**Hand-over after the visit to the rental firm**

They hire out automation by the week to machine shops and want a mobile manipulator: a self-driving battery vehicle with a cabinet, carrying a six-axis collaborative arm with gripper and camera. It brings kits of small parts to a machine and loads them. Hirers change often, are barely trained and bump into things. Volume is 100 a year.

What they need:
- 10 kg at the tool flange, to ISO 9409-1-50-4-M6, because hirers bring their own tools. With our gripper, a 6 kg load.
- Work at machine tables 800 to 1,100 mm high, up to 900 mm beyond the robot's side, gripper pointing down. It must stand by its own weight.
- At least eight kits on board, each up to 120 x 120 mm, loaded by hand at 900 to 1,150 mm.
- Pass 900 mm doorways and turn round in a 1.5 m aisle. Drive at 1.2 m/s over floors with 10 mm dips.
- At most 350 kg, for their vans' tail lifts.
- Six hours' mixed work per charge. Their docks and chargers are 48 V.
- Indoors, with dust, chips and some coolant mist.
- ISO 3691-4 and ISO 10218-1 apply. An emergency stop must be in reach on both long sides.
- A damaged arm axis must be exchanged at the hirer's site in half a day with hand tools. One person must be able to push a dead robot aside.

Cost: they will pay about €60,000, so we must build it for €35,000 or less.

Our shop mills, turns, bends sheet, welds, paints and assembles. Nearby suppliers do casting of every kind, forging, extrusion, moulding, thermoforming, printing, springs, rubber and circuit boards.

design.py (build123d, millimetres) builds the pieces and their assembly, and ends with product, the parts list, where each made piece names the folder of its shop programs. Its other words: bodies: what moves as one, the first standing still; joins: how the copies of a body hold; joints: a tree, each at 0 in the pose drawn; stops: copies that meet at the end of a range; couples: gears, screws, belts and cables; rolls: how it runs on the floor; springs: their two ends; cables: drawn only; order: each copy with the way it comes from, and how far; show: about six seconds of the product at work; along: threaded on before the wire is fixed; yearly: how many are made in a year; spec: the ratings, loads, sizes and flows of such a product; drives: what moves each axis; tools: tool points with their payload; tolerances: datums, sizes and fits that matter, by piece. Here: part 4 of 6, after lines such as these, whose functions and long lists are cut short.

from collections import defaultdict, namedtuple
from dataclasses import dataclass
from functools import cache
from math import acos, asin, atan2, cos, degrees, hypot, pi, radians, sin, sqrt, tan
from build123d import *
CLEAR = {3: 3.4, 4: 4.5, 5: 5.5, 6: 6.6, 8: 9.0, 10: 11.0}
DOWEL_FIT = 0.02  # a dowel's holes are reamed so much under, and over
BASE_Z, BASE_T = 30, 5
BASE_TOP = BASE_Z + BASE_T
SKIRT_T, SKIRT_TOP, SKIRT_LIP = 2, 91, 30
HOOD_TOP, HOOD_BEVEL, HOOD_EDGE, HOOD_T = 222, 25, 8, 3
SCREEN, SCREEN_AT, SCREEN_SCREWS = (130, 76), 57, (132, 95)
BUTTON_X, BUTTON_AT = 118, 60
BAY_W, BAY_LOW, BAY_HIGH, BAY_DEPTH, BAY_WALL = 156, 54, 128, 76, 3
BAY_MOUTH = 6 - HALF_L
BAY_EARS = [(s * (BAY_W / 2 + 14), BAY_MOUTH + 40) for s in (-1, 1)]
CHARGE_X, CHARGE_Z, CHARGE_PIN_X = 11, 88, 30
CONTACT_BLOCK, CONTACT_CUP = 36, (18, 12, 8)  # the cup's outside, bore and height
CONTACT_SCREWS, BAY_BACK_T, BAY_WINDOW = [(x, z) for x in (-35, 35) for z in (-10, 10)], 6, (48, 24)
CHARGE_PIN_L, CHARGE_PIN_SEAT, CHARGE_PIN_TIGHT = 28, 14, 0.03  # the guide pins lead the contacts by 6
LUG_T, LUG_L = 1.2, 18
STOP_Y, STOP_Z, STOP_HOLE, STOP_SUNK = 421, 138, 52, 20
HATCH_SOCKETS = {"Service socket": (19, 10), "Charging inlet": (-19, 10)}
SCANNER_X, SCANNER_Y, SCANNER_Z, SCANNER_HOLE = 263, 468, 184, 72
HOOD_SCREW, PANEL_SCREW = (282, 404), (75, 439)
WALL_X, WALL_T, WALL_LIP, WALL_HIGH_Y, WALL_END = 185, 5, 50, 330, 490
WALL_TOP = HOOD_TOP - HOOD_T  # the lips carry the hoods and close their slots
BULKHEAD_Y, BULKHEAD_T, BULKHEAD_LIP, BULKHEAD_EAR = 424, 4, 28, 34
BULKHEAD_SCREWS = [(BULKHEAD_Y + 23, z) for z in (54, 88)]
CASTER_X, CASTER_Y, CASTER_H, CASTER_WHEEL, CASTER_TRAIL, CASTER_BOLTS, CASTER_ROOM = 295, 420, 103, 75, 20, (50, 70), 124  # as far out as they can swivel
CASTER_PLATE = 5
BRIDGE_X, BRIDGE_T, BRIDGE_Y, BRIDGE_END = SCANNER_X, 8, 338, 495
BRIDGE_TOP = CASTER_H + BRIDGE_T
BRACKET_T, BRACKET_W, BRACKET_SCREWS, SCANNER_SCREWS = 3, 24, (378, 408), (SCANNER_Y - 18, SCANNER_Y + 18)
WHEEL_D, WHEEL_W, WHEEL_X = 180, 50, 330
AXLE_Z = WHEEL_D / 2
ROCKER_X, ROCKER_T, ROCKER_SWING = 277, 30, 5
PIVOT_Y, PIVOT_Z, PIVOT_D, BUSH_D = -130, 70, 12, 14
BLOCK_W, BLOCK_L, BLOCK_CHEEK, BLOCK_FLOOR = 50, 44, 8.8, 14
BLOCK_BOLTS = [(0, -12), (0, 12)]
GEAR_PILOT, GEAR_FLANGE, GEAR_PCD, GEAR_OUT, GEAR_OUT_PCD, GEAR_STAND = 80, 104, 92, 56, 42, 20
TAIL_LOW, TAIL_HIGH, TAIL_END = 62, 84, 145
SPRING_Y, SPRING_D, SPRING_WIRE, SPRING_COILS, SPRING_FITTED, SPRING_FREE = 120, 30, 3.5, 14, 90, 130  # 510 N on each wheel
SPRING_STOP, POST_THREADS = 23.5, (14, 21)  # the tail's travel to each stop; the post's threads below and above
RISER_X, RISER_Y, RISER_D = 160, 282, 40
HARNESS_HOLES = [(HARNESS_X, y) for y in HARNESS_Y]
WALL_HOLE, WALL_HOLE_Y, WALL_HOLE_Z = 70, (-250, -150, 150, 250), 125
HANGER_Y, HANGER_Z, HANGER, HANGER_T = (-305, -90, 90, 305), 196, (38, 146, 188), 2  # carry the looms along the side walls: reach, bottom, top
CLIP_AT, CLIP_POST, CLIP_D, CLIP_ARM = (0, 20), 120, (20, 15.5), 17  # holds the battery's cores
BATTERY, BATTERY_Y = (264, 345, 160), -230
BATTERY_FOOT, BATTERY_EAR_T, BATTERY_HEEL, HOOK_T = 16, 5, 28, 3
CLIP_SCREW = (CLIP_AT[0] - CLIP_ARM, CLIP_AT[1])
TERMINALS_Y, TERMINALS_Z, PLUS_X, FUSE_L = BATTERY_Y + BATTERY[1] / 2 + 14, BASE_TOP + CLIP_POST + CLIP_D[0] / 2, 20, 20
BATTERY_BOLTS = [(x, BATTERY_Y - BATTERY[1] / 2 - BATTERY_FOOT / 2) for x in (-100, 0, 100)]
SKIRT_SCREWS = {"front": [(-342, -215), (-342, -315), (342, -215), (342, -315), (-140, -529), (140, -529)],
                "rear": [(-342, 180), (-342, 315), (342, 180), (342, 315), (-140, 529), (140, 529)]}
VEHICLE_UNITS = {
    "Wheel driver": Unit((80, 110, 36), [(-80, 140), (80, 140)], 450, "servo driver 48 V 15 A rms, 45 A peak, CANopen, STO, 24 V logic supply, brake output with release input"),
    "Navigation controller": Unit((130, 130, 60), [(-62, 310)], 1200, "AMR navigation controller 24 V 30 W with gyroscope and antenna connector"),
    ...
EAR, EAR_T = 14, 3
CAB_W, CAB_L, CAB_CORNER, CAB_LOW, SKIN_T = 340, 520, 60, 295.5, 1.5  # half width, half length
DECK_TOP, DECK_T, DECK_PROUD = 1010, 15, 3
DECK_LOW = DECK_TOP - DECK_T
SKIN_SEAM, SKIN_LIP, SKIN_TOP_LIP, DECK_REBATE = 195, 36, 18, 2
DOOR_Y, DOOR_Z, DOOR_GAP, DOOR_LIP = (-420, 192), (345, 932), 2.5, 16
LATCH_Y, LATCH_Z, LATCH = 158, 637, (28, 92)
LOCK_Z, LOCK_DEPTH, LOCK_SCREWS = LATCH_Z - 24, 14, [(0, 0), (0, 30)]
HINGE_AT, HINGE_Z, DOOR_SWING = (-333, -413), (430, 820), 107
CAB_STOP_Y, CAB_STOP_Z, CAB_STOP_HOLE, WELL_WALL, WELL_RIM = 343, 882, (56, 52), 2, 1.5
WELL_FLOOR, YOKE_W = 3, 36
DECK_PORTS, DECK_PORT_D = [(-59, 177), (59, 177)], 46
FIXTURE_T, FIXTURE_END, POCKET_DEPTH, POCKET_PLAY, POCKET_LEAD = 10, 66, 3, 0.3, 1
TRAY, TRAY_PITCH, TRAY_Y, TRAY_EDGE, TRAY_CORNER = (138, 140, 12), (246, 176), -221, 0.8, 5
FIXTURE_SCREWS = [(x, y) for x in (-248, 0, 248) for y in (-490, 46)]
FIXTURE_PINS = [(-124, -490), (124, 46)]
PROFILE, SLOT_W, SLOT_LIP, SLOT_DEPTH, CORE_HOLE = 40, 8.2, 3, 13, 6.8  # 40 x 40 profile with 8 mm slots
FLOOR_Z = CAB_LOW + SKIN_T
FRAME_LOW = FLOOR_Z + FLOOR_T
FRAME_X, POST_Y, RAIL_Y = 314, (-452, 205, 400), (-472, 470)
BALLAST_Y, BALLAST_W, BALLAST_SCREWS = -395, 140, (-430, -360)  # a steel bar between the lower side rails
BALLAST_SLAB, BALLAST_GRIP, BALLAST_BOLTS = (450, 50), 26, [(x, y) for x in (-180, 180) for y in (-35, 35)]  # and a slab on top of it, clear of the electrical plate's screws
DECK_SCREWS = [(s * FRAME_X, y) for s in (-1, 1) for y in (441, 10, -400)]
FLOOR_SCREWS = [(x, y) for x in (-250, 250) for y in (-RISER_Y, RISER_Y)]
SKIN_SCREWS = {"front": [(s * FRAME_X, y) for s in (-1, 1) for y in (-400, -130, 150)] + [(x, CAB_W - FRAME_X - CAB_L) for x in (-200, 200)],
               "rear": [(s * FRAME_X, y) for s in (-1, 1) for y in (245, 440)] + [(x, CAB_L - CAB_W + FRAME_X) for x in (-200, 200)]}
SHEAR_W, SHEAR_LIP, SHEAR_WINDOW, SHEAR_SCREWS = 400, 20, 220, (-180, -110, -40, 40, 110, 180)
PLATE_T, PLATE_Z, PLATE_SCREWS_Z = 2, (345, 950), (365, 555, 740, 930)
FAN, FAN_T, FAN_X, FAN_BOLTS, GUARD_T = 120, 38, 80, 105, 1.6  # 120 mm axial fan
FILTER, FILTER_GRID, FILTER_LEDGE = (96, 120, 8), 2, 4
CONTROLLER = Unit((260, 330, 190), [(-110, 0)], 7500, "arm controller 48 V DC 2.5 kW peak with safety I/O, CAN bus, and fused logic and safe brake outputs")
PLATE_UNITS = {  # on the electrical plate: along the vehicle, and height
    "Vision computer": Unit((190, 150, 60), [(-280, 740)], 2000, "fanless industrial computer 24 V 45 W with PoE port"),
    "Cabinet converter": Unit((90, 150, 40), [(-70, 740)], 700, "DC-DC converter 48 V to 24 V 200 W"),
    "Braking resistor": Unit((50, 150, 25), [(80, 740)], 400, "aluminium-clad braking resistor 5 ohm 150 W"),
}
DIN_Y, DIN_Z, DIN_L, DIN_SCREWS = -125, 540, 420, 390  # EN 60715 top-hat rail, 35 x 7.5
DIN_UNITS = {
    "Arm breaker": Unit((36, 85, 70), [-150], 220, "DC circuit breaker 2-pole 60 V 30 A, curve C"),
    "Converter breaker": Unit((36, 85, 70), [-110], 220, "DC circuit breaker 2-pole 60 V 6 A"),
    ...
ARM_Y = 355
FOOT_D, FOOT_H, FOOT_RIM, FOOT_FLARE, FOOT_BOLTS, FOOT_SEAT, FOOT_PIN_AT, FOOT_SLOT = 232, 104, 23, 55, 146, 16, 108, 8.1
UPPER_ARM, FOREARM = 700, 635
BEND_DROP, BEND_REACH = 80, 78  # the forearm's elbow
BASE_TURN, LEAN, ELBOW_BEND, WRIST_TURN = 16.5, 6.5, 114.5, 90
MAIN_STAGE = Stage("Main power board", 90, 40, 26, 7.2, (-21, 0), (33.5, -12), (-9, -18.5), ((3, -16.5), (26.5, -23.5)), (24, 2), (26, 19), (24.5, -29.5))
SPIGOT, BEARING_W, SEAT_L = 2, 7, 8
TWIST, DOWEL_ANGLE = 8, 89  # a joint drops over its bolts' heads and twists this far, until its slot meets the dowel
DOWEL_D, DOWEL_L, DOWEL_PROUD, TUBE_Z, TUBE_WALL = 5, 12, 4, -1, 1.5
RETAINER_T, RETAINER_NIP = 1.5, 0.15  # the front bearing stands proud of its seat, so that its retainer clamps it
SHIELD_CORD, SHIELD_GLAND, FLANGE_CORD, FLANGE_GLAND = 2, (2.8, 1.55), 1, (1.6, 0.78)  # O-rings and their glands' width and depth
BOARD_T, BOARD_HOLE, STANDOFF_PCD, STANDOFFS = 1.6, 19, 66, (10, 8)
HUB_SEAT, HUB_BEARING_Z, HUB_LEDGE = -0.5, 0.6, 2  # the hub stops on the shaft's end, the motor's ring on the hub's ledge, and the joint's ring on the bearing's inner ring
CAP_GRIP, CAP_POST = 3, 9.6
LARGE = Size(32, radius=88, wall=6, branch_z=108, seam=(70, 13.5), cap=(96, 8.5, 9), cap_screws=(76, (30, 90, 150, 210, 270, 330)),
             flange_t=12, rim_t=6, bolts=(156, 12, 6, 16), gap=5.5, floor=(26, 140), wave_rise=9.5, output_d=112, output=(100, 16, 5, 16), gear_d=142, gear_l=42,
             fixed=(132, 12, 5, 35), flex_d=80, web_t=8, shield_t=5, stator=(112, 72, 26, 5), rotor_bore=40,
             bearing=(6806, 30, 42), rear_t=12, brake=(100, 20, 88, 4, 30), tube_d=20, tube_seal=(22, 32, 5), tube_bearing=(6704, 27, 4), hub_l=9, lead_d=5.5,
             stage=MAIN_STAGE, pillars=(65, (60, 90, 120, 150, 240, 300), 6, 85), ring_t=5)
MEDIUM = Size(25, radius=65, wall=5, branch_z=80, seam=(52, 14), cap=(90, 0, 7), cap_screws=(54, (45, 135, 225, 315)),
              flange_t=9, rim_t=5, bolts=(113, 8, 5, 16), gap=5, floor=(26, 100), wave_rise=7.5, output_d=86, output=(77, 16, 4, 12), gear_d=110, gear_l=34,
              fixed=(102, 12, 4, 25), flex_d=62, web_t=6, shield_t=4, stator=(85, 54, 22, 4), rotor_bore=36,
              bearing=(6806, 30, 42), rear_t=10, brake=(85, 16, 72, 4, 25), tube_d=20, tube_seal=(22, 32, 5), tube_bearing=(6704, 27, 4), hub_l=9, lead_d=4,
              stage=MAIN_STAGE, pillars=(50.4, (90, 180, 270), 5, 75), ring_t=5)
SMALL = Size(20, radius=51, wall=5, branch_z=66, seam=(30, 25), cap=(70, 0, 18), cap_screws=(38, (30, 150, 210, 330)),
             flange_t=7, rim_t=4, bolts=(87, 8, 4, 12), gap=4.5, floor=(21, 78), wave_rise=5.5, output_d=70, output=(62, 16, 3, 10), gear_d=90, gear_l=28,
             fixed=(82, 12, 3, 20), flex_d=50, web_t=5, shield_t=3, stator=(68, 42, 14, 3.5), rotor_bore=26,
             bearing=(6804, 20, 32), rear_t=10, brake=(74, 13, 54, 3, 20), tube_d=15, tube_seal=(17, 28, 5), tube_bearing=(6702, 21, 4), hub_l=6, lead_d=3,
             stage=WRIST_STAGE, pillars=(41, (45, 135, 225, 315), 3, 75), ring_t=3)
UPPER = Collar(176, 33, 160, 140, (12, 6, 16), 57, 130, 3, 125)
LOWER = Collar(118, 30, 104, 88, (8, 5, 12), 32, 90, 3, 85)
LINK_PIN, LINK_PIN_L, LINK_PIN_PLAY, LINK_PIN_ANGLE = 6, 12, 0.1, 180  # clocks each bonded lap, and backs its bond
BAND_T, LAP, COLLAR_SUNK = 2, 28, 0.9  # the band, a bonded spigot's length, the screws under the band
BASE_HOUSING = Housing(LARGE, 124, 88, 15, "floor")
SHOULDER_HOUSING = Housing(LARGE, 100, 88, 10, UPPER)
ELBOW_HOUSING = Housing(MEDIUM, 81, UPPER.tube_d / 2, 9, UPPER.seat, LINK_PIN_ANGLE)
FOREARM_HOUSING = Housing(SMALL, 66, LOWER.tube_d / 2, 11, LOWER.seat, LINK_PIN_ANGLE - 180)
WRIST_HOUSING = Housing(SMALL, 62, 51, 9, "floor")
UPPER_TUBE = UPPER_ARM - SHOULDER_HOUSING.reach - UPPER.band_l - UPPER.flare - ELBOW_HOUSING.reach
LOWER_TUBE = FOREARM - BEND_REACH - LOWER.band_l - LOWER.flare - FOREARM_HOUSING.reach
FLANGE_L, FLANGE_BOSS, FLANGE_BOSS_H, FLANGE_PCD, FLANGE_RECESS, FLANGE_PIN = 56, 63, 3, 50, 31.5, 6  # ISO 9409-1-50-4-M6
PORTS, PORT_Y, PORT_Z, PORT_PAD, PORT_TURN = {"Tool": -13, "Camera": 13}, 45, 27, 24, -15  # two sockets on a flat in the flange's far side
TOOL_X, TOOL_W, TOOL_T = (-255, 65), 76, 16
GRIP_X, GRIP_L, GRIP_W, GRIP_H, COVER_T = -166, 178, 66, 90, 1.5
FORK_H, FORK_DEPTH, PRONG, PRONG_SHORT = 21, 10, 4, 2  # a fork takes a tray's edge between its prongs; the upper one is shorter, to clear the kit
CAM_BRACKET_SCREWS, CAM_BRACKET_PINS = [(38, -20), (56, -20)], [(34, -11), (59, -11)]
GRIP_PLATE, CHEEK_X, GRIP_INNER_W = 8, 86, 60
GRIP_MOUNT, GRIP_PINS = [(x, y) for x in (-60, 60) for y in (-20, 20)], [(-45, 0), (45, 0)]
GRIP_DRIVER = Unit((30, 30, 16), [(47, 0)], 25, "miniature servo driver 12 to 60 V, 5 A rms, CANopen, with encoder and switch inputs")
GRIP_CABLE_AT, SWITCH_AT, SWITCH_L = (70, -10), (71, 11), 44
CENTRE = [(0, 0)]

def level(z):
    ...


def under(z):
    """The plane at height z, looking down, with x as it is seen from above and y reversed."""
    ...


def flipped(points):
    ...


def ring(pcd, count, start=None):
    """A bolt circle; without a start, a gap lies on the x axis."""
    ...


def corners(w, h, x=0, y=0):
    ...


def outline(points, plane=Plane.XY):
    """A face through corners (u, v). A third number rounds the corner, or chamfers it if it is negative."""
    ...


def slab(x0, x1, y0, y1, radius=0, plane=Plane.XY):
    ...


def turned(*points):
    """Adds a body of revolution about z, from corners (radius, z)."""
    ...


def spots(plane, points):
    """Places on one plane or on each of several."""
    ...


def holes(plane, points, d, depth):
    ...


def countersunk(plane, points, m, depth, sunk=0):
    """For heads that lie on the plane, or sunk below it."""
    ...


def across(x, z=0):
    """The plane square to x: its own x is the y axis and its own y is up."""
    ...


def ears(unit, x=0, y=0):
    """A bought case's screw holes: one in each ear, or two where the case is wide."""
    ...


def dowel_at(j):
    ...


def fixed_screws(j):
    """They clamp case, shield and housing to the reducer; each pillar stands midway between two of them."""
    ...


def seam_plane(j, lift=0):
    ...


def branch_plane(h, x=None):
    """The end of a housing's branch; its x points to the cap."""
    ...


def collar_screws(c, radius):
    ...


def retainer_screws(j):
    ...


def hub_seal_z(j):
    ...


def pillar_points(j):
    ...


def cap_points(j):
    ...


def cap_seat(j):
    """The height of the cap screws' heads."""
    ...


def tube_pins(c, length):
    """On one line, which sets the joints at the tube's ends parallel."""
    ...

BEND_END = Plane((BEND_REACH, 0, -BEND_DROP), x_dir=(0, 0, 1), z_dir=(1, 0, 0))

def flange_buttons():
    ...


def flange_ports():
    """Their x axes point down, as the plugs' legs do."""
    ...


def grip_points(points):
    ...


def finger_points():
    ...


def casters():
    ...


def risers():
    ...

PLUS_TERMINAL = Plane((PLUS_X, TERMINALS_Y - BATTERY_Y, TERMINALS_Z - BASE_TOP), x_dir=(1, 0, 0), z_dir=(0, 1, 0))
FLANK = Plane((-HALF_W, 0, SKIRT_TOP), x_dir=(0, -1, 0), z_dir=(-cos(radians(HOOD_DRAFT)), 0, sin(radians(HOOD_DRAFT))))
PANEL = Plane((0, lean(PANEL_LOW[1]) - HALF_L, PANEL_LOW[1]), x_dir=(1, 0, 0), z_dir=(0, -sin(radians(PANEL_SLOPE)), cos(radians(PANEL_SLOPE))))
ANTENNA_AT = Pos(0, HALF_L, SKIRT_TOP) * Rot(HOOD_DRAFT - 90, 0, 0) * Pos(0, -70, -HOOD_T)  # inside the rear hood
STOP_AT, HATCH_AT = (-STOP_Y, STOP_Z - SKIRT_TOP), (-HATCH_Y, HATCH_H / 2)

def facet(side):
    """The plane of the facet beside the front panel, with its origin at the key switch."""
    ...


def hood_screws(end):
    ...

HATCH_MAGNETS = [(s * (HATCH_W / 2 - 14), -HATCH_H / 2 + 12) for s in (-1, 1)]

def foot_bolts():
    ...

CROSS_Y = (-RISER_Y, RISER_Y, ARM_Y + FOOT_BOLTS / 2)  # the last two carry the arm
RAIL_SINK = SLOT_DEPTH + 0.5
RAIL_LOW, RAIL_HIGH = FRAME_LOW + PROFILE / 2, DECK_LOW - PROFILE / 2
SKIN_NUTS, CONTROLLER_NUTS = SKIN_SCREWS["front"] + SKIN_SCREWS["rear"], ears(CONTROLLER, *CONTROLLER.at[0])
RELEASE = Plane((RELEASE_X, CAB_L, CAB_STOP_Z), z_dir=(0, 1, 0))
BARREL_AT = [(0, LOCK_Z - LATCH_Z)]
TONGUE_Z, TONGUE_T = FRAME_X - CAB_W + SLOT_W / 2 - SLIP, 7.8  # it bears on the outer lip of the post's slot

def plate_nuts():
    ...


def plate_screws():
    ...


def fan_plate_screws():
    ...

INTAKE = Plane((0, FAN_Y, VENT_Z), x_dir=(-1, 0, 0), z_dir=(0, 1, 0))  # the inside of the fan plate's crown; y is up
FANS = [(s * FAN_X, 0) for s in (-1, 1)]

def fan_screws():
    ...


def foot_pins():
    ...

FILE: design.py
def make_deck():
    """Lies on the rails; the skins' lips slide in a rebate round its underside."""
    w, l, r, top, inset = CAB_W + DECK_PROUD, CAB_L + DECK_PROUD, CAB_CORNER + DECK_PROUD, level(DECK_TOP), SKIN_TOP_LIP + 1
    with BuildPart() as part:
        extrude(slab(-w, w, -l, l, r, top), DECK_T, dir=(0, 0, -1))
        with BuildSketch(level(DECK_LOW)):
            Rectangle(2 * w, 2 * l)
            RectangleRounded(2 * (CAB_W - inset), 2 * (CAB_L - inset), CAB_CORNER - inset, mode=Mode.SUBTRACT)
        extrude(amount=DECK_REBATE, mode=Mode.SUBTRACT)
        holes(top, DECK_PORTS + [(0, ARM_Y)], DECK_PORT_D, DECK_T)
        countersunk(top, DECK_SCREWS, 8, DECK_T)
        holes(top, foot_bolts(), CLEAR[8], DECK_T)
        holes(top, foot_pins() + FIXTURE_PINS, 8 - DOWEL_FIT, DECK_T)
        holes(top, FIXTURE_SCREWS, 6, DECK_T)
    return part.part


def make_port_plug():
    with BuildPart() as part:
        r = DECK_PORT_D / 2
        turned((0, -1.5), (r - 2.5, -1.5), (r - 2.5, -10), (r + 0.3, -10, -1), (r + 0.3, 0), (r + 1, 0), (r + 1, 0.8), (0, 0.8))
    return part.part


def trays():
    return [(i * TRAY_PITCH[0], TRAY_Y + k * TRAY_PITCH[1]) for k in (1, 0, -1) for i in (-1, 0, 1)]


def finger_slots():
    """Middle and length of the slots that let the forks down beside and under the trays; the outer ones are open."""
    between = TRAY_PITCH[0] - TRAY[0] + 2 * (FORK_DEPTH + 3)
    lines = [TRAY_Y + k * TRAY_PITCH[1] + y for k in (-1, 0, 1) for _, y in finger_points()]
    return [((s * x, y), length) for y in lines for s in (-1, 1) for x, length in ((TRAY_PITCH[0] / 2, between), (1.5 * TRAY_PITCH[0], between))]


def make_fixture():
    w, top = CAB_W + DECK_PROUD - 1, level(DECK_TOP + FIXTURE_T)
    front, r = 1 - CAB_L - DECK_PROUD, CAB_CORNER + DECK_PROUD - 1
    with BuildPart() as part:
        extrude(outline([(-w, front, r), (w, front, r), (w, FIXTURE_END, 20), (-w, FIXTURE_END, 20)], top), FIXTURE_T, dir=(0, 0, -1))
        with BuildSketch(top):
            with Locations(*trays()):
                RectangleRounded(TRAY[0] + 2 * POCKET_PLAY, TRAY[1] + 2 * POCKET_PLAY, TRAY_CORNER + POCKET_PLAY)
        extrude(amount=-POCKET_DEPTH, mode=Mode.SUBTRACT)
        chamfer([edge for wire in part.faces().sort_by(Axis.Z)[-1].inner_wires() for edge in wire.edges()], POCKET_LEAD)
        with BuildSketch(top):
            for at, length in finger_slots():
                with Locations(at):
                    RectangleRounded(length, 26, 6)
        extrude(amount=-FIXTURE_T, mode=Mode.SUBTRACT)
        countersunk(top, FIXTURE_SCREWS, 6, FIXTURE_T)
        holes(top, FIXTURE_PINS[:1], 8.1, FIXTURE_T)
        holes(top, FIXTURE_PINS[1:], 8.3, FIXTURE_T)
    return part.part


def make_tray():
    w, l, h = TRAY
    with BuildPart() as part:
        extrude(slab(-w / 2, w / 2, -l / 2, l / 2, TRAY_CORNER), h, dir=(0, 0, 1))
        chamfer(part.edges().filter_by(Plane.XY), TRAY_EDGE)
    return part.part


# ================================================================ where each copy stands, and in which order
PLACES, BODIES, JOINS, JOINTS, COUPLES, DRIVES = defaultdict(list), defaultdict(list, frame=[]), [], [], [], []
HERE = Location()
TO_UP, TO_DOWN = (0, 0, 1), (0, 0, -1)
SCREWS = {"ISO4762": "Cap screw", "ISO7380": "Button screw", "ISO10642": "Countersunk screw", "ISO4017": "Hexagon bolt", "ISO4026": "Set screw"}
# Short grips, in sheet metal or plastic, take a nylon locking patch, which does not attack ABS.
LOCKED = {("ISO7380", 3, 6), ("ISO7380", 3, 8), ("ISO7380", 4, 6), ("ISO7380", 4, 8), ("ISO7380", 5, 10), ("ISO7380", 5, 12), ("ISO7380", 5, 16), ("ISO7380", 6, 12),
          ("ISO10642", 3, 8), ("ISO10642", 4, 8), ("ISO4762", 3, 6), ("ISO4762", 3, 8), ("ISO4762", 4, 8), ("ISO4762", 4, 10), ("ISO4762", 8, 12), ("ISO4762", 8, 16)}
FASTENERS = {}


def point(frame, *at):
    return [round(v, 3) for v in (Location(frame) * Pos(*at)).position]


def heading(frame, *way):
    return [round(v, 5) for v in (Location(frame) * Pos(*way)).position - Location(frame).position]


def copy(piece, place, body="frame"):
    PLACES[piece].append(Location(place))
    BODIES[body].append(name := f"{piece}-{len(PLACES[piece])}")
    return name


def copies(piece, shape):
    return [place * shape for place in PLACES[piece]]


def join(how, host, *others):
    JOINS.extend([other, host, how] for other in others)


def hinge(name, on, moves, frame, limits=None, **more):
    """A joint about the z axis of a frame."""
    JOINTS.append({"name": name, "type": "hinge", "on": on, "moves": moves, "at": point(frame, 0, 0, 0), "axis": heading(frame, *TO_UP), **({"range": limits} if limits else {}), **more})


class Bench:
    """The steps that build the robot, or one group of it."""

    def __init__(self, name=None):
        self.name, self.steps = name, []

    def step(self, names, way=TO_UP, travel=300):
        self.steps.append({"put": names, "from": list(way), "travel": travel} if self.steps else {"put": names})
        return names

    def by_way_of(self, *moves):
        """The last step comes round a corner."""
        step = self.steps[-1]
        travel = step.pop("travel")
        step["path"] = [[v * travel for v in step.pop("from")], *map(list, moves)]

    def put(self, piece, place=HERE, body="frame", way=TO_UP, travel=300):
        return self.step([copy(piece, place, body)], way, travel)[0]

    def put_all(self, piece, places, body="frame", way=TO_UP, travel=300):
        return self.step([copy(piece, place, body) for place in places], way, travel)

    def fit(self, piece, place, body="frame", side=1, travel=200):
        """Puts a piece on along its own z axis."""
        return self.put(piece, place, body, heading(place, 0, 0, side), travel)

    def screw(self, kind, m, length, plane, points, body="frame", travel=None):
        FASTENERS[piece := f"{SCREWS[kind]} M{m}x{length}" + ", locking patch" * ((kind, m, length) in LOCKED)] = {"bought": f"{kind} M{m}x{length}"}
        return self.put_all(piece, spots(plane, points), body, heading(plane, *TO_UP), travel or length + 15)

    def mount(self, piece, place, panel):
        """A panel operator and its ring nut."""
        self.fit(piece, place, travel=80)
        self.fit("Ring nut", Location(place) * Pos(0, 0, -panel) * FLIP, travel=36)

    def clinch(self, sheet, plane, points):
        join("press", sheet, *self.put_all("Clinch nut M4", spots(plane, points), way=heading(plane, *TO_UP), travel=20))

    def take(self, group, way=TO_UP, travel=300):
        self.steps.append({"group": group.name, "steps": group.steps})
        self.steps.append({"put": ["@" + group.name], "from": list(way), "travel": travel})


def on(frame, plane):
    return Location(frame) * Location(plane)


robot = Bench()
FLIP, ABOUT = Rot(180, 0, 0), Rot(0, 0, 180)

# ---------------------------------------------------------------- chassis
base = robot.put("Base plate")
walls = robot.put_all("Side wall", [HERE, ABOUT])
join("weld", base, *walls)  # MIG fillets, as all welds of the chassis
for wall, x in zip(walls, (RISER_X, -RISER_X)):
    join("weld", wall, *robot.put_all("Weld nut M10", [Pos(x, s * RISER_Y, WALL_TOP - WALL_T) * FLIP for s in (-1, 1)], way=(-x / RISER_X, 0, 0), travel=40))
join("weld", base, robot.put("Battery hook"))
BRIDGES = {(s, end): Pos(s * BRIDGE_X, 0, 0) * (HERE if end > 0 else ABOUT) for s in (-1, 1) for end in (-1, 1)}
for (s, _), bridge in zip(BRIDGES, robot.put_all("Caster bridge", BRIDGES.values())):
    join("weld", bridge, base, walls[s < 0])
join("snap", walls[0], *robot.put_all("Wall grommet", spots(level(WALL_TOP), HARNESS_HOLES), travel=30))  # the other wall's holes let the warm air out
for wall, turn in zip(walls, (HERE, ABOUT)):
    join("snap", wall, *robot.put_all("Edge grommet", spots(on(turn, across(WALL_X, WALL_HOLE_Z)), [(y, 0) for y in WALL_HOLE_Y]), way=heading(turn, 1, 0, 0), travel=30))
    robot.put_all("Cable hanger", [turn * Pos(0, y, 0) for y in HANGER_Y], way=heading(turn, -1, 0, 0), travel=60)
    robot.screw("ISO7380", 4, 8, on(turn, across(WALL_X - WALL_T - HANGER_T, HANGER_Z).reverse()), [(y, 0) for y in HANGER_Y])

for n, (x, y) in enumerate(casters(), 1):
    swivel, axle = Pos(x, y, 0), Pos(x, y, 0) * Location(across(0)) * Pos(CASTER_TRAIL, CASTER_WHEEL / 2)
    robot.step([copy("Caster plate", swivel), copy("Caster fork", swivel, f"caster {n}"), copy("Caster wheel", axle, f"caster wheel {n}")], TO_DOWN, 120)
    robot.screw("ISO4762", 8, 12, swivel * Location(under(CASTER_H - CASTER_PLATE)), corners(*CASTER_BOLTS), travel=100)
    hinge(f"caster {n}", "frame", f"caster {n}", swivel)
    hinge(f"caster wheel {n}", f"caster {n}", f"caster wheel {n}", axle)

SPRINGS, STOPS, GEARMOTORS = [], [], {}
for side, s in (("left", -1), ("right", 1)):
    rocker, wheel, out = f"{side} rocker", f"{side} wheel", (s, 0, 0)
    outward = lambda x, y, z: Location(Plane((s * x, y, z), x_dir=(0, s, 0), z_dir=out))
    robot.put("Pivot block", Pos(s * ROCKER_X, PIVOT_Y, BASE_TOP))
    robot.screw("ISO4762", 8, 16, under(BASE_Z), flipped([(s * ROCKER_X + x, PIVOT_Y + y) for x, y in BLOCK_BOLTS]))
    post = robot.put("Spring post", Pos(s * ROCKER_X, SPRING_Y, BASE_TOP))
    robot.screw("ISO4762", 8, 16, under(BASE_Z), [(s * ROCKER_X, -SPRING_Y)])
    group = Bench(rocker)
    lever = group.put("Rocker", across(s * ROCKER_X, AXLE_Z), rocker)
    for t in (-1, 1):
        join("press", lever, group.fit("Pivot bush", Plane((s * ROCKER_X + t * ROCKER_T / 2, PIVOT_Y, PIVOT_Z), z_dir=(t, 0, 0)), rocker, travel=30))
    robot.take(group)
    robot.fit("Pivot screw", outward(ROCKER_X + BLOCK_W / 2, PIVOT_Y, PIVOT_Z), travel=100)
    robot.fit("Lock nut M10", outward(ROCKER_X - BLOCK_W / 2, PIVOT_Y, PIVOT_Z) * FLIP, travel=25)
    spring = robot.put("Rocker spring", Pos(s * ROCKER_X, SPRING_Y, TAIL_HIGH))
    cap = robot.put("Spring cap", Pos(s * ROCKER_X, SPRING_Y, TAIL_HIGH + SPRING_STOP))
    robot.screw("ISO4762", 8, 90, level(TAIL_HIGH + SPRING_FITTED + 5), [(s * ROCKER_X, SPRING_Y)])
    GEARMOTORS[side] = seat = outward(ROCKER_X + ROCKER_T / 2, 0, AXLE_Z)
    motor = robot.step([copy("Wheel gearmotor", seat, rocker), copy("Gearmotor output", seat, wheel)], out, 320)
    robot.screw("ISO4762", 5, 16, seat * Pos(0, 0, 6), ring(GEAR_PCD, 6, 0), rocker)
    robot.fit("Drive wheel", seat * Pos(0, 0, GEAR_STAND), wheel)
    robot.screw("ISO4762", 6, 20, seat * Pos(0, 0, GEAR_STAND + 10), ring(GEAR_OUT_PCD, 6), wheel, 60)
    hinge(rocker, "frame", rocker, Plane((s * ROCKER_X, PIVOT_Y, PIVOT_Z), z_dir=(1, 0, 0)), [-ROCKER_SWING, ROCKER_SWING], holds_by="load")  # the floor holds it against its spring
    hinge(wheel, rocker, wheel, across(s * WHEEL_X, AXLE_Z))
    STOPS += [{"joint": rocker, "at": -ROCKER_SWING, "between": [lever, post]}, {"joint": rocker, "at": ROCKER_SWING, "between": [lever, cap]}]
    SPRINGS.append({"copy": spring, "from": [rocker, [s * ROCKER_X, SPRING_Y, TAIL_HIGH]], "to": ["frame", [s * ROCKER_X, SPRING_Y, TAIL_HIGH + SPRING_FITTED]]})
    DRIVES.append({"joint": wheel, "by": motor, "rated": 24, "peak": 60, "speed": 900, "brake": True})

# ---------------------------------------------------------------- the vehicle's electrics and covers
robot.put("Battery", Pos(0, BATTERY_Y, BASE_TOP), way=(0, -1, 0), travel=30)
robot.by_way_of((0, 0, 300))
robot.screw("ISO7380", 5, 10, level(BASE_TOP + BATTERY_EAR_T), BATTERY_BOLTS)
PLUS = on(Pos(0, BATTERY_Y, BASE_TOP), PLUS_TERMINAL)
robot.fit("Battery fuse", PLUS, travel=40)
robot.screw("ISO4762", 6, 20, PLUS * Pos(0, 0, FUSE_L - 10), CENTRE)
robot.put("Clip post", Pos(*CLIP_SCREW, BASE_TOP))
robot.put("Cable clip", Pos(*CLIP_AT, BASE_TOP + CLIP_POST))
robot.screw("ISO7380", 4, 8, level(BASE_TOP + CLIP_POST + 2), [CLIP_SCREW])
for turn in (HERE, ABOUT):
    robot.put("Bulkhead", turn)
    for s in (-1, 1):
        robot.screw("ISO7380", 5, 10, on(turn, Plane((s * (WALL_X - WALL_T - BULKHEAD_T), 0, 0), x_dir=(0, 1, 0), z_dir=(-s, 0, 0))), [(y, -s * z) for y, z in BULKHEAD_SCREWS])
for piece, unit in VEHICLE_UNITS.items():
    robot.put_all(piece, spots(level(BASE_TOP), unit.at))
    robot.screw("ISO4762", 4, 8, level(BASE_TOP + EAR_T), [p for at in unit.at for p in ears(unit, *at)])

BAY_BACK = Plane.XZ.offset(-BAY_MOUTH - BAY_DEPTH) * Pos(0, CHARGE_Z)
POLES = ring(2 * CHARGE_X, 2, 0)
group, contacts = Bench("charging bay"), Bench("contact block")
insulator = contacts.put("Contact block", BAY_BACK)
join("press", insulator, *contacts.put_all("Dowel 8x28", spots(BAY_BACK * Pos(0, 0, CONTACT_BLOCK - CHARGE_PIN_SEAT), ring(2 * CHARGE_PIN_X, 2, 0)), way=(0, -1, 0), travel=40))
contacts.put_all("Charging contact", spots(BAY_BACK, POLES), way=(0, -1, 0), travel=100)


def on_studs(bench, z, *stack):
    """Threads pieces onto both contacts' studs, from z behind the block; gives the height reached."""
    for piece, height in stack:
        bench.put_all(piece, [BAY_BACK * Pos(*at, -z) * FLIP * Rot(0, 0, -90) for at in POLES], way=(0, 1, 0), travel=30)
        z += height
    return z


LUG_Z = on_studs(contacts, 0, ("Washer M6", 1.6), ("Wave washer M6", 0.5), ("Brass nut M6", 5.2))
group.put("Charging bay")
group.take(contacts, (0, -1, 0), 120)
group.screw("ISO7380", 5, 16, BAY_BACK * Pos(0, 0, -BAY_BACK_T) * FLIP, CONTACT_SCREWS)
on_studs(group, LUG_Z, ("Ring lug", LUG_T), ("Lock nut M6", 7))
robot.take(group, (0, -1, 0), 150)
robot.screw("ISO4762", 4, 10, level(BASE_TOP + 5), BAY_EARS)

for n, end in enumerate((-1, 1), 1):
    bridge, group = BRIDGES[end, end], Bench(f"scanner {n}")
    group.put("Scanner bracket", bridge)
    group.step([copy(piece, bridge * Pos(0, SCANNER_Y, SCANNER_Z)) for piece in ("Laser scanner", "Scanner window")])
    group.screw("ISO4762", 4, 10, on(bridge, under(SCANNER_Z - BRACKET_T)), [(0, -y) for y in SCANNER_SCREWS])
    robot.take(group)
    robot.screw("ISO4762", 4, 8, on(bridge, level(BRIDGE_TOP + BRACKET_T)), [(0, y) for y in BRACKET_SCREWS])
robot.put_all("Hood post", spots(level(BRIDGE_TOP), corners(2 * HOOD_SCREW[0], 2 * HOOD_SCREW[1])))

for end, turn in (("front", ABOUT), ("rear", HERE)):
    skirt = robot.put(f"{end.title()} skirt", way=TO_DOWN, travel=120)
    robot.screw("ISO7380", 4, 6, under(BASE_Z - SKIRT_T), flipped(SKIRT_SCREWS[end]))
    for piece in ("Safety edge", "Light strip A", "Light strip B"):
        join("glue", skirt, robot.put(piece, turn, way=heading(turn, 0, 1, 0)))


def hood_group(name, turn):
    """A hood with its stop button."""
    group, flank = Bench(name.lower()), on(turn, FLANK)
    shell = group.put(name)
    join("glue", shell, group.fit("Stop cup", flank * Pos(*STOP_AT, -HOOD_T), side=-1, travel=40))
    group.mount("Stop button", flank * Pos(*STOP_AT, -STOP_SUNK), 3)
    return group, shell


group, shell = hood_group("Rear hood", HERE)
join("glue", shell, group.fit("Antenna", ANTENNA_AT, side=-1, travel=30))
robot.take(group)
robot.screw("ISO10642", 4, 8, level(HOOD_TOP), hood_screws(1))

group, shell = hood_group("Front hood", ABOUT)
group.fit("Touch screen", PANEL * Pos(0, SCREEN_AT), side=-1, travel=40)
group.screw("ISO10642", 3, 8, PANEL, corners(*SCREEN_SCREWS, 0, SCREEN_AT))
for s in (-1, 1):
    group.mount("Green button", PANEL * Pos(s * BUTTON_X, BUTTON_AT), HOOD_T)
    group.mount("Key switch", facet(s), HOOD_T)
HATCH = FLANK * Pos(*HATCH_AT, -HOOD_T)
pocket = group.fit("Service pocket", HATCH, side=-1, travel=40)
join("glue", shell, pocket)
join("glue", pocket, *(magnets := group.put_all("Magnet", spots(HATCH * Pos(0, 0, HOOD_T - SKIN_T - 3), HATCH_MAGNETS), way=heading(HATCH, *TO_UP), travel=30)))
for piece, at in HATCH_SOCKETS.items():
    group.mount(piece, HATCH * Pos(*at, -5), 3)
robot.take(group)
robot.screw("ISO10642", 4, 8, level(HOOD_TOP), hood_screws(-1))
join("magnet", robot.fit("Hatch", HATCH * Pos(0, 0, HOOD_T - SKIN_T), travel=40), *magnets)
robot.put_all("Riser", spots(level(WALL_TOP), risers()))

# ---------------------------------------------------------------- cabinet
cabinet = Bench("cabinet")


def slot_nuts(bench, m, faces):
    """Slides nuts into a profile's slots, along the x axis of each face."""
    for face in faces:
        bench.put(f"Slot nut M{m}", face, way=heading(face, 1, 0, 0), travel=1000)


def rail_frame(bench, z, up, crossings):
    """Two side rails and their cross rails; the posts' screws come from above (1) or below (-1)."""
    for y in crossings:
        bench.put("Cross rail", Pos(0, y, z))
    for s in (-1, 1):
        bench.put(f"Side rail {'A' if s * up < 0 else 'B'}", Plane((s * FRAME_X, 0, z), x_dir=(-up, 0, 0), z_dir=(0, 1, 0)), way=(s, 0, 0), travel=60)
        bench.screw("ISO4762", 8, 45, Plane((s * (FRAME_X + PROFILE / 2 - RAIL_SINK), 0, z), x_dir=(0, 1, 0), z_dir=(s, 0, 0)), [(y, 0) for y in crossings])


def shear_screws(z):
    for y in SHEAR_Y:
        cabinet.screw("ISO7380", 6, 12, Plane.XZ.offset(SKIN_T - y), [(x, z) for x in SHEAR_SCREWS])


def upright(x, y, z, normal):
    return Plane((x, y, z), x_dir=(0, 0, 1), z_dir=normal)


rail_frame(cabinet, RAIL_LOW, -1, CROSS_Y[:2])
POSTS = [(s * FRAME_X, y) for s in (-1, 1) for y in POST_Y]
posts = cabinet.put_all("Post", spots(level(FRAME_LOW + PROFILE), POSTS))
cabinet.screw("ISO4762", 8, 45, under(FRAME_LOW + RAIL_SINK), flipped(POSTS))
INNER, POST_FRONT, POST_BACK = FRAME_X - PROFILE / 2, POST_Y[0] - PROFILE / 2, POST_Y[0] + PROFILE / 2
HINGE_SCREWS = [z + rise for z in HINGE_Z for rise in (-14, 28)]
slot_nuts(cabinet, 5, [upright(INNER, y, z, (-1, 0, 0)) for y, z in plate_screws()] + [upright(x, POST_FRONT, z, (0, -1, 0)) for x, z in fan_plate_screws()]
          + [upright(-FRAME_X, POST_BACK, z, (0, 1, 0)) for z in HINGE_SCREWS])
group = Bench("floor")
floor = group.put("Cabinet floor")
group.clinch(floor, level(FRAME_LOW), SKIN_NUTS)
group.clinch(floor, under(FLOOR_Z), flipped(CONTROLLER_NUTS))
join("snap", floor, *group.put_all("Sheet grommet", spots(level(FRAME_LOW), HARNESS_HOLES), travel=30))
cabinet.take(group, TO_DOWN)
cabinet.screw("ISO7380", 5, 10, under(FLOOR_Z), flipped(FLOOR_SCREWS))
SHEAR_Y = [y - PROFILE / 2 for y in CROSS_Y[:2]]
cabinet.put_all("Shear panel", [Pos(0, y, 0) for y in SHEAR_Y], travel=700)
shear_screws(RAIL_LOW)
cabinet.put("Ballast bar", Pos(0, BALLAST_Y, RAIL_LOW), travel=700)
for s in (-1, 1):
    cabinet.screw("ISO4762", 8, 45, Plane((s * (FRAME_X + PROFILE / 2 - RAIL_SINK), 0, RAIL_LOW), x_dir=(0, 1, 0), z_dir=(s, 0, 0)), [(y, 0) for y in BALLAST_SCREWS])
cabinet.put("Ballast slab", Pos(0, BALLAST_Y, FRAME_LOW + PROFILE), travel=700)
cabinet.screw("ISO4762", 8, 45, level(FRAME_LOW + PROFILE + BALLAST_GRIP), [(x, BALLAST_Y + y) for x, y in BALLAST_BOLTS])
cabinet.put("Arm controller", Pos(*CONTROLLER.at[0], FRAME_LOW), travel=700)
cabinet.screw("ISO4762", 4, 8, level(FRAME_LOW + EAR_T), CONTROLLER_NUTS)

PLATE, PLATE_FACE = Location(across(INNER - PLATE_T)), Location(across(INNER - PLATE_T)) * Rot(0, 180, 0)
group = Bench("electrical plate")
group.clinch(group.put("Electrical plate", PLATE), PLATE * Pos(0, 0, PLATE_T), plate_nuts())
for piece, unit in PLATE_UNITS.items():
    (y, z), = unit.at
    group.fit(piece, PLATE_FACE * Pos(-y, z))
    group.screw("ISO4762", 4, 8, PLATE_FACE * Pos(0, 0, EAR_T), ears(unit, -y, z))
DIN = PLATE_FACE * Pos(-DIN_Y, DIN_Z)
din_rail = group.fit("Top hat rail", DIN)
group.screw("ISO7380", 4, 6, DIN * Pos(0, 0, 1), ring(DIN_SCREWS, 2, 0))
for piece, unit in DIN_UNITS.items():
    for x in unit.at:
        join("snap", din_rail, group.fit(piece, DIN * Pos(x, 0)))
cabinet.take(group, travel=700)
cabinet.screw("ISO7380", 5, 10, PLATE_FACE, [(-y, z) for y, z in plate_screws()])

group, CROWN = Bench("fan plate"), INTAKE.offset(-PLATE_T).reverse()
fan_plate = group.put("Fan plate")
group.clinch(fan_plate, CROWN, fan_screws())
join("glue", fan_plate, group.fit("Duct seal", CROWN, travel=30))
cabinet.take(group, (0, -1, 0), 200)
cabinet.screw("ISO7380", 5, 10, Plane.XZ.offset(PLATE_T - POST_FRONT), fan_plate_screws())
FAN_BACK = INTAKE.offset(FILTER[2] + FILTER_GRID + FAN_T)
frames = cabinet.put_all("Filter frame", spots(INTAKE, FANS), way=(0, 1, 0), travel=80)
cabinet.put_all("Fan", spots(FAN_BACK.reverse(), FANS), way=(0, 1, 0), travel=80)
cabinet.put_all("Fan guard", spots(FAN_BACK, FANS), way=(0, 1, 0), travel=80)
cabinet.screw("ISO4762", 4, 55, FAN_BACK.offset(GUARD_T), fan_screws())
for frame, mat in zip(frames, cabinet.put_all("Filter mat", spots(INTAKE, FANS), travel=FILTER[1])):
    join("rests", frame, mat)

join("glue", posts[1], cabinet.put("Door seal", way=(-1, 0, 0), travel=30))
group = Bench("door")
door = group.put("Door", body="door")
for z in HINGE_Z:
    join("weld", door, group.step([copy("Hinge door leaf", Pos(*HINGE_AT, z), "door"), copy("Hinge post leaf", Pos(*HINGE_AT, z))], (1, 0, 0), 60)[0])
LOCK = Location(Plane((-CAB_W, LATCH_Y, LATCH_Z), x_dir=(0, -1, 0), z_dir=(-1, 0, 0)))
BARREL = LOCK * Pos(*BARREL_AT[0])
lock = group.step([copy("Door lock", LOCK, "door"), copy("Lock barrel", BARREL, "lock")], (-1, 0, 0), 80)
group.fit("Lock cup", LOCK, "door", -1, 40)
group.screw("ISO7380", 4, 8, on(LOCK, under(-LOCK_DEPTH - 2)), flipped(LOCK_SCREWS), "door")
group.fit("Lock tongue", BARREL, "lock", -1, 20)
group.screw("ISO4762", 4, 12, on(BARREL, under(TONGUE_Z - TONGUE_T)), CENTRE, "lock")
cabinet.take(group, travel=700)
cabinet.screw("ISO7380", 5, 12, Plane.ZX.offset(POST_BACK + 4), [(z, -FRAME_X) for z in HINGE_SCREWS])
cabinet.by_way_of((60, 0, 0), (0, 0, 700))
hinge("door", "frame", "door", Pos(*HINGE_AT, DOOR_Z[0]), [0, DOOR_SWING], after={"lock": 90}, holds_by="hand")
hinge("lock", "door", "lock", BARREL, [0, 90], holds_by=lock)

group = Bench("top frame")
rail_frame(group, RAIL_HIGH, 1, CROSS_Y)
slot_nuts(group, 8, [Pos(x, y, DECK_LOW) * Rot(0, 0, 90) for x, y in sorted(DECK_SCREWS, key=lambda p: p[1])])
cabinet.take(group)
cabinet.screw("ISO4762", 8, 45, level(DECK_LOW - RAIL_SINK), POSTS)
shear_screws(RAIL_HIGH)

WELL = Plane((SKIN_T - CAB_W, CAB_STOP_Y, CAB_STOP_Z), x_dir=(0, -1, 0), z_dir=(-1, 0, 0))
for end, turn in (("front", ABOUT), ("rear", HERE)):
    cabinet.put(f"{end.title()} skin", way=heading(turn, 0, 1, 0), travel=800)
    cabinet.screw("ISO7380", 4, 6, under(CAB_LOW), flipped(SKIN_SCREWS[end]))
    cabinet.fit("Stop well", on(turn, WELL), travel=40)
    cabinet.fit("Well yoke", on(turn, WELL), side=-1, travel=80)
    cabinet.by_way_of((0, 0, 300))
    cabinet.mount("Stop button", on(turn, WELL.offset(SKIN_T - STOP_SUNK)), WELL_FLOOR + SKIN_T)
cabinet.mount("Release button", Location(RELEASE), SKIN_T)
robot.take(cabinet)
robot.put_all("Washer M10", spots(level(FRAME_LOW + PROFILE), risers()), travel=100)
robot.by_way_of((0, 60, 0), (0, 0, 700))
robot.screw("ISO4762", 10, 140, level(FRAME_LOW + PROFILE + 2), risers())
robot.by_way_of((0, 60, 0), (0, 0, 700))

deck = robot.put("Deck")
robot.screw("ISO10642", 8, 25, level(DECK_TOP), DECK_SCREWS)
join("press", deck, *robot.put_all("Port plug", spots(level(DECK_TOP), DECK_PORTS)))
join("press", deck, *robot.put_all("Dowel 8x20", spots(level(DECK_TOP - 13), foot_pins() + FIXTURE_PINS)))
fixture = robot.put("Fixture plate")
robot.screw("ISO10642", 6, 20, level(DECK_TOP + FIXTURE_T), FIXTURE_SCREWS)
TRAY_Z, PICKED, LIFT = DECK_TOP + FIXTURE_T - POCKET_DEPTH, trays()[4], 60
join("rests", fixture, *robot.put_all("Tray", spots(level(TRAY_Z), [at for at in trays() if at != PICKED])))
robot.put("Tray", Pos(*PICKED, TRAY_Z), "tray")
# All nine trays lie loose, and the gripper lifts them
JOINTS.append({"name": "tray", "type": "slide", "on": "frame", "moves": "tray", "at": [*PICKED, TRAY_Z], "axis": TO_UP, "range": [0, LIFT], "comes_out": True, "lifts_off": True})


# ---------------------------------------------------------------- arm
# Each joint has two frames on its output face: one turns with the driven link, one with the housing.
def branch(h):
    return Location(branch_plane(h))


OUT1 = Pos(0, ARM_Y, DECK_TOP + FOOT_H)
J1 = OUT1 * Rot(0, 0, 180 + BASE_TURN)
OUT2 = J1 * branch(BASE_HOUSING)
J2 = OUT2 * Rot(0, 0, LEAN)
J3 = J2 * Pos(UPPER_ARM, 0, LARGE.branch_z - MEDIUM.branch_z) * ABOUT
OUT3 = J3 * Rot(0, 0, 180 - ELBOW_BEND)
J4 = OUT3 * Pos(FOREARM, 0, SMALL.branch_z - BEND_DROP) * Rot(0, 180, 0)
DROOP = ELBOW_BEND - LEAN - 90  # the forearm's slope, which J4 takes back
OUT4 = J4 * Rot(0, 0, -DROOP)
J5 = OUT4 * branch(WRIST_HOUSING).inverse()
OUT5 = J5 * Rot(0, 0, -WRIST_TURN)
J6 = OUT5 * branch(WRIST_HOUSING).inverse()
OUT6 = J6 * Rot(0, 0, -WRIST_TURN - BASE_TURN)
TOOL = OUT6 * Pos(0, 0, -FLANGE_L)
GRIP, PORTS_AT = TOOL * Pos(GRIP_X, 0, -TOOL_T), TOOL * Rot(0, 0, PORT_TURN)

# The controller limits the travel, and keeps the links off each other and off the deck.
Joint = namedtuple("Joint", "name size housing frame held out driven limits rating")  # held, driven: the links of the housing and of the output
ARM = [
    Joint("J1", LARGE, BASE_HOUSING, J1, "shoulder", OUT1, "frame", [-175 - BASE_TURN, 175 - BASE_TURN], (280, 430, 120)),
    Joint("J2", LARGE, SHOULDER_HOUSING, J2, "upper arm", OUT2, "shoulder", [-175 - LEAN, 175 - LEAN], (280, 430, 120)),
    Joint("J3", MEDIUM, ELBOW_HOUSING, J3, "upper arm", OUT3, "forearm", [ELBOW_BEND - 160, ELBOW_BEND + 160], (140, 200, 180)),
    Joint("J4", SMALL, FOREARM_HOUSING, J4, "forearm", OUT4, "wrist 1", [DROOP - 175, DROOP + 175], (50, 70, 180)),
    Joint("J5", SMALL, WRIST_HOUSING, J5, "wrist 1", OUT5, "wrist 2", [WRIST_TURN - 175, WRIST_TURN + 175], (50, 70, 180)),
    Joint("J6", SMALL, WRIST_HOUSING, J6, "wrist 2", OUT6, "tool", [BASE_TURN - 175, BASE_TURN + 175], (50, 70, 180)),
]
GEAR_RATIO = 101  # 100:1 gear with the flexspline fixed
HOUSINGS = {}


def fit_reducer(bench, a):
    """The reducer with its output flange and cable tube; gives the tube, and the spline that the joint moves."""
    j, n = a.size, a.size.name
    gear = bench.step([copy(f"Circular spline {n}", a.out, a.driven), copy(f"Flexspline {n}", a.frame, a.held)])
    cover = Bench(f"{a.name} output flange")
    flange = cover.put(f"Output flange {n}", a.out, a.driven)
    join("press", flange, tube := cover.fit(f"Cable tube {n}", a.out * Pos(0, 0, TUBE_Z), a.driven, travel=30))
    cover.fit(f"Output O-ring {n}", a.out * Pos(0, 0, j.flange_t - FLANGE_GLAND[1] / 2), a.driven)
    bench.take(cover, heading(a.out, *TO_DOWN), 200)
    bench.screw("ISO4762", *j.output[2:], on(a.out, under(j.output[2] + 0.5)), ring(*j.output[:2]), a.driven, 40)
    return tube, gear[a in ARM[:2]]


def build_joint(a, piece):
    """A whole joint, greased, closed and run in on the bench; gives its group."""
    j, n, f, spin, module = a.size, a.size.name, a.frame, f"{a.name} rotor", Bench(f"{a.name} joint")
    way, clear = heading(f, *TO_UP), j.power_z + 45
    tube, spline = fit_reducer(module, a)
    HOUSINGS[a.name] = module.fit(piece, f, a.held, travel=220)

    def bearing(bench, number, z, seat, inner, outer):
        rings = [copy(f"Bearing {number} inner ring", f * Pos(0, 0, z), inner), copy(f"Bearing {number} outer ring", f * Pos(0, 0, z), outer)]
        join("press", seat, bench.step(rings, way, 80)[outer == spin])

    group, front = Bench(spin), Bench(f"{a.name} shield")
    shaft = group.put(f"Rotor shaft {n}", f, spin)
    join("glue", shaft, rotor := group.fit(f"Motor rotor {n}", f, spin, travel=100))
    bearing(group, j.bearing[0], j.rear_z, shaft, spin, a.held)
    join("press", front.put(f"Bearing shield {n}", f, a.held), front.fit(f"Shaft seal {j.hub_seal[0]}", f * Pos(0, 0, hub_seal_z(j)), a.held, -1, 30))
    bearing(front, j.bearing[0], j.front_bearing, shaft, spin, a.held)
    retainer = f * Pos(0, 0, j.front_bearing + BEARING_W)
    front.fit(f"Bearing retainer {j.bearing[2]}", retainer, a.held, travel=30)
    front.screw("ISO7380", 3, 8, retainer * Pos(0, 0, RETAINER_T), retainer_screws(j), a.held)
    group.take(front, heading(f, *TO_DOWN), 80)
    join("press", shaft, wave := group.fit(f"Wave generator {n}", f, spin, -1, 80))
    join("press", wave, group.fit(f"Shaft seal {j.tube_seal[0]}", f * Pos(0, 0, j.wave_z), spin, -1, 30))
    module.fit(f"Shield O-ring {n}", f * Pos(0, 0, j.gear_top + SHIELD_GLAND[1] / 2), a.held, travel=clear)
    module.take(group, way, clear)
    group = Bench(f"{a.name} stator")
    case = group.put(f"Motor case {n}", f, a.held)
    join("press", case, group.fit(f"Wave spring {j.bearing[2]}", f * Pos(0, 0, j.rear_z + BEARING_W), a.held, -1, 80))  # it only clings in the bore
    join("glue", case, stator := group.fit(f"Motor stator {n}", f, a.held, -1, 80))
    module.take(group, way, clear - j.shield_top)  # over two guide studs in the reducer's threads, which keep it off the magnets
    module.screw("ISO4762", *j.fixed[2:], f * Pos(0, 0, j.case_flange), fixed_screws(j), a.held, clear - j.gear_top)
    m, length = j.pillars[2:]
    module.put_all(f"Standoff M{m}x{length}", spots(f * Pos(0, 0, j.case_flange), pillar_points(j)), a.held, way, 140)
    module.step([copy(f"Brake {n}", f, a.held), copy(f"Brake disc {n}", f, spin)], way, 100)
    back = f * Pos(0, 0, j.brake_top)
    module.screw("ISO4762", *j.brake[3:], back, ring(j.brake[2], 3, 0), a.held, 100)
    # The hub and the joint's ring sit on a weak retaining compound, and pull off for a change of brake; the joint is then shimmed and mastered anew.
    group = Bench(f"{a.name} encoder hub")
    hub = group.put(f"Encoder hub {j.tail_d}", back, spin)
    bearing(group, j.tube_bearing[0], j.brake_top + HUB_BEARING_Z, hub, a.driven, spin)
    join("glue", hub, group.fit("Motor encoder ring", back, spin, travel=30))
    module.take(group, way, 80)
    join("glue", shaft, hub)
    join("glue", tube, module.fit(f"Joint encoder ring {j.tube_d}", back, a.driven, travel=80))
    module.put_all("Shim", spots(back, ring(STANDOFF_PCD, 3)), a.held, way, 80)
    for z, length, name in zip((j.control_z, j.power_z), STANDOFFS, ("Control board", j.stage.name)):
        module.put_all(f"Standoff M3x{length}", spots(f * Pos(0, 0, z - length), ring(STANDOFF_PCD, 3)), a.held, way, 80)
        board = module.fit(name, f * Pos(0, 0, z), a.held, travel=80)
    top = f * Pos(0, 0, j.power_z + BOARD_T)
    module.screw("ISO7380", 3, 6, top, ring(STANDOFF_PCD, 3), a.held)
    join("snap", board, module.fit("Cable grommet", top, a.held, travel=30))  # grips the cables, so that their twist ends short of the plugs
    if j.stage is MAIN_STAGE:
        join("glue", board, module.fit("Thermal pad", top, a.held, travel=80))
    module.fit(f"Cap ring {n}", f * Pos(0, 0, j.ring_z), a.held, travel=80)
    module.screw("ISO7380", m, 8 if m == 3 else 12, f * Pos(0, 0, j.ring_top), pillar_points(j), a.held)

    carried = a.frame in (J1, J2)  # these housings ride on their own outputs
    hinge(a.name, *((a.driven, a.held) if carried else (a.held, a.driven)), f, a.limits)
    hinge(spin, a.held, spin, f)
    COUPLES.append({"follows": spin, "drive": a.name, "ratio": -GEAR_RATIO if carried else GEAR_RATIO, "between": [wave, spline], "unit": True})
    DRIVES.append({"joint": a.name, "by": [stator, rotor], **dict(zip(("rated", "peak", "speed"), a.rating)), "brake": True})
    return module


def start_bolts(bench, a, link):
    """A joint's dowel and bolts go into the link that it drives before the two meet."""
    j = a.size
    join("press", link, bench.fit("Dowel 5x12", a.out * Pos(*dowel_at(j)[0], DOWEL_PROUD - DOWEL_L - j.rim_t), a.driven, travel=30))
    bench.screw("ISO4017", *j.bolts[2:], a.out, ring(*j.bolts[:2]), a.driven)


def twist_on(group, a, side):
    """A joint goes onto its link (1), or a link onto its joint (-1); an open spanner then tightens the bolts through the seam."""
    robot.take(group, heading(a.out, 0, 0, side), 60)
    robot.steps[-1]["turn"] = {"at": point(a.out, 0, 0, 0), "axis": heading(a.out, *TO_UP), "angle": side * TWIST}


def close_joint(a):
    """Once its cables are plugged in."""
    j, n, f = a.size, a.size.name, a.frame
    robot.steps.append({"put": [seam := copy(f"Seam ring {n}", f, a.held)], "in_place": "opened"})  # stretched over the housing
    join("press", HOUSINGS[a.name], seam)
    join("glue", HOUSINGS[a.name], robot.put(f"Cap gasket {n}", on(f, seam_plane(j)), a.held, heading(f, *TO_UP), 100))
    robot.fit(f"Joint cap {n}", f, a.held, travel=100)
    robot.screw("ISO4762", 3, CAP_GRIP + j.ring_t, f * Pos(0, 0, cap_seat(j)), cap_points(j), a.held, 60)

def fit_tube(link, c, length, frame, a, piece):
    """Collar, band and tube of a link, and the joint at its far end."""
    collar = robot.fit(f"{link} collar", frame, a.held, travel=80)
    for seat in collar_screws(c, c.band_d / 2 - BAND_T - COLLAR_SUNK):
        robot.screw("ISO10642", *c.screws[1:], on(frame, seat), CENTRE, a.held, c.screws[2] + 3)
    join("snap", collar, robot.fit(f"{link} band", frame, a.held, travel=160))
    tube = robot.fit(f"{link} tube", start := frame * Pos(0, 0, c.band_l + c.flare), a.held, travel=60)
    robot.take(build_joint(a, piece), heading(frame, *TO_UP), 60)
    join("glue", tube, collar, HOUSINGS[a.name])
    for spigot, seat in zip((collar, HOUSINGS[a.name]), tube_pins(c, length)):
        join("press", spigot, robot.fit(f"Dowel {LINK_PIN}x{LINK_PIN_L}", on(start, seat.offset(-LINK_PIN_L - 0.1)), a.held, travel=30))


link = robot.put("Arm foot", Pos(0, ARM_Y, DECK_TOP))
robot.screw("ISO4762", 8, 50, level(DECK_TOP + FOOT_SEAT), foot_bolts(), travel=140)
for a, piece in zip(ARM, ("Base housing", "Shoulder housing")):
    start_bolts(robot, a, link)
    twist_on(build_joint(a, piece), a, 1)
    link = HOUSINGS[a.name]
UPPER_TUBE_AT, LOWER_TUBE_AT = J2 * branch(SHOULDER_HOUSING), on(OUT3, BEND_END)
fit_tube("Upper arm", UPPER, UPPER_TUBE, UPPER_TUBE_AT, ARM[2], "Elbow housing")
for a, following in zip(ARM[2:], ARM[3:] + [None]):
    if following in ARM[4:]:
        group, link = build_joint(following, "Wrist housing"), HOUSINGS[following.name]
    else:
        group = Bench(a.driven)
        link = group.put("Forearm elbow" if following else "Tool flange", a.out, a.driven)
    if not following:
        join("glue", link, *[group.fit("Flange button", on(OUT6, seat), "tool", travel=30) for seat in flange_buttons()])
        for use, seat in zip(PORTS, flange_ports()):
            group.fit(f"{use} socket", on(OUT6, seat), "tool", travel=30)
    start_bolts(group, a, link)
    twist_on(group, a, -1)
    if a.frame is J3:
        fit_tube("Forearm", LOWER, LOWER_TUBE, LOWER_TUBE_AT, following, "Forearm housing")
for a in ARM:
    close_joint(a)

# ---------------------------------------------------------------- tool
ALONG = Location(across(0))  # z along the gripper
tool = Bench("tool")
plate = tool.put("Tool plate", TOOL, "tool")
join("press", plate, tool.put("Dowel 6x12", TOOL * Pos(FLANGE_PCD / 2, 0, -6), "tool", travel=30))
join("press", plate, *tool.put_all("Dowel 5x12", spots(TOOL * Pos(0, 0, -TOOL_T - DOWEL_PROUD), grip_points(GRIP_PINS) + CAM_BRACKET_PINS), "tool", TO_DOWN, 30))
tool.put("Centring sleeve", TOOL * Pos(0, 0, -4), "tool", travel=30)
group = Bench("gripper base")
group.put("Gripper base", GRIP, "tool")
group.put("Jaw switch", GRIP * Pos(*SWITCH_AT, -GRIP_PLATE), "tool", TO_DOWN, 60)
group.screw("ISO10642", 3, 12, GRIP, [SWITCH_AT], "tool")
tool.take(group, TO_DOWN, 60)
tool.screw("ISO4762", 4, 12, on(GRIP, under(4.5 - GRIP_PLATE)), GRIP_MOUNT, "tool")
DRIVER = on(GRIP, under(-GRIP_PLATE)) * Pos(*GRIP_DRIVER.at[0])
tool.fit("Gripper driver", DRIVER, "tool", travel=60)
tool.screw("ISO4762", 4, 8, DRIVER * Pos(0, 0, EAR_T), ears(GRIP_DRIVER), "tool")
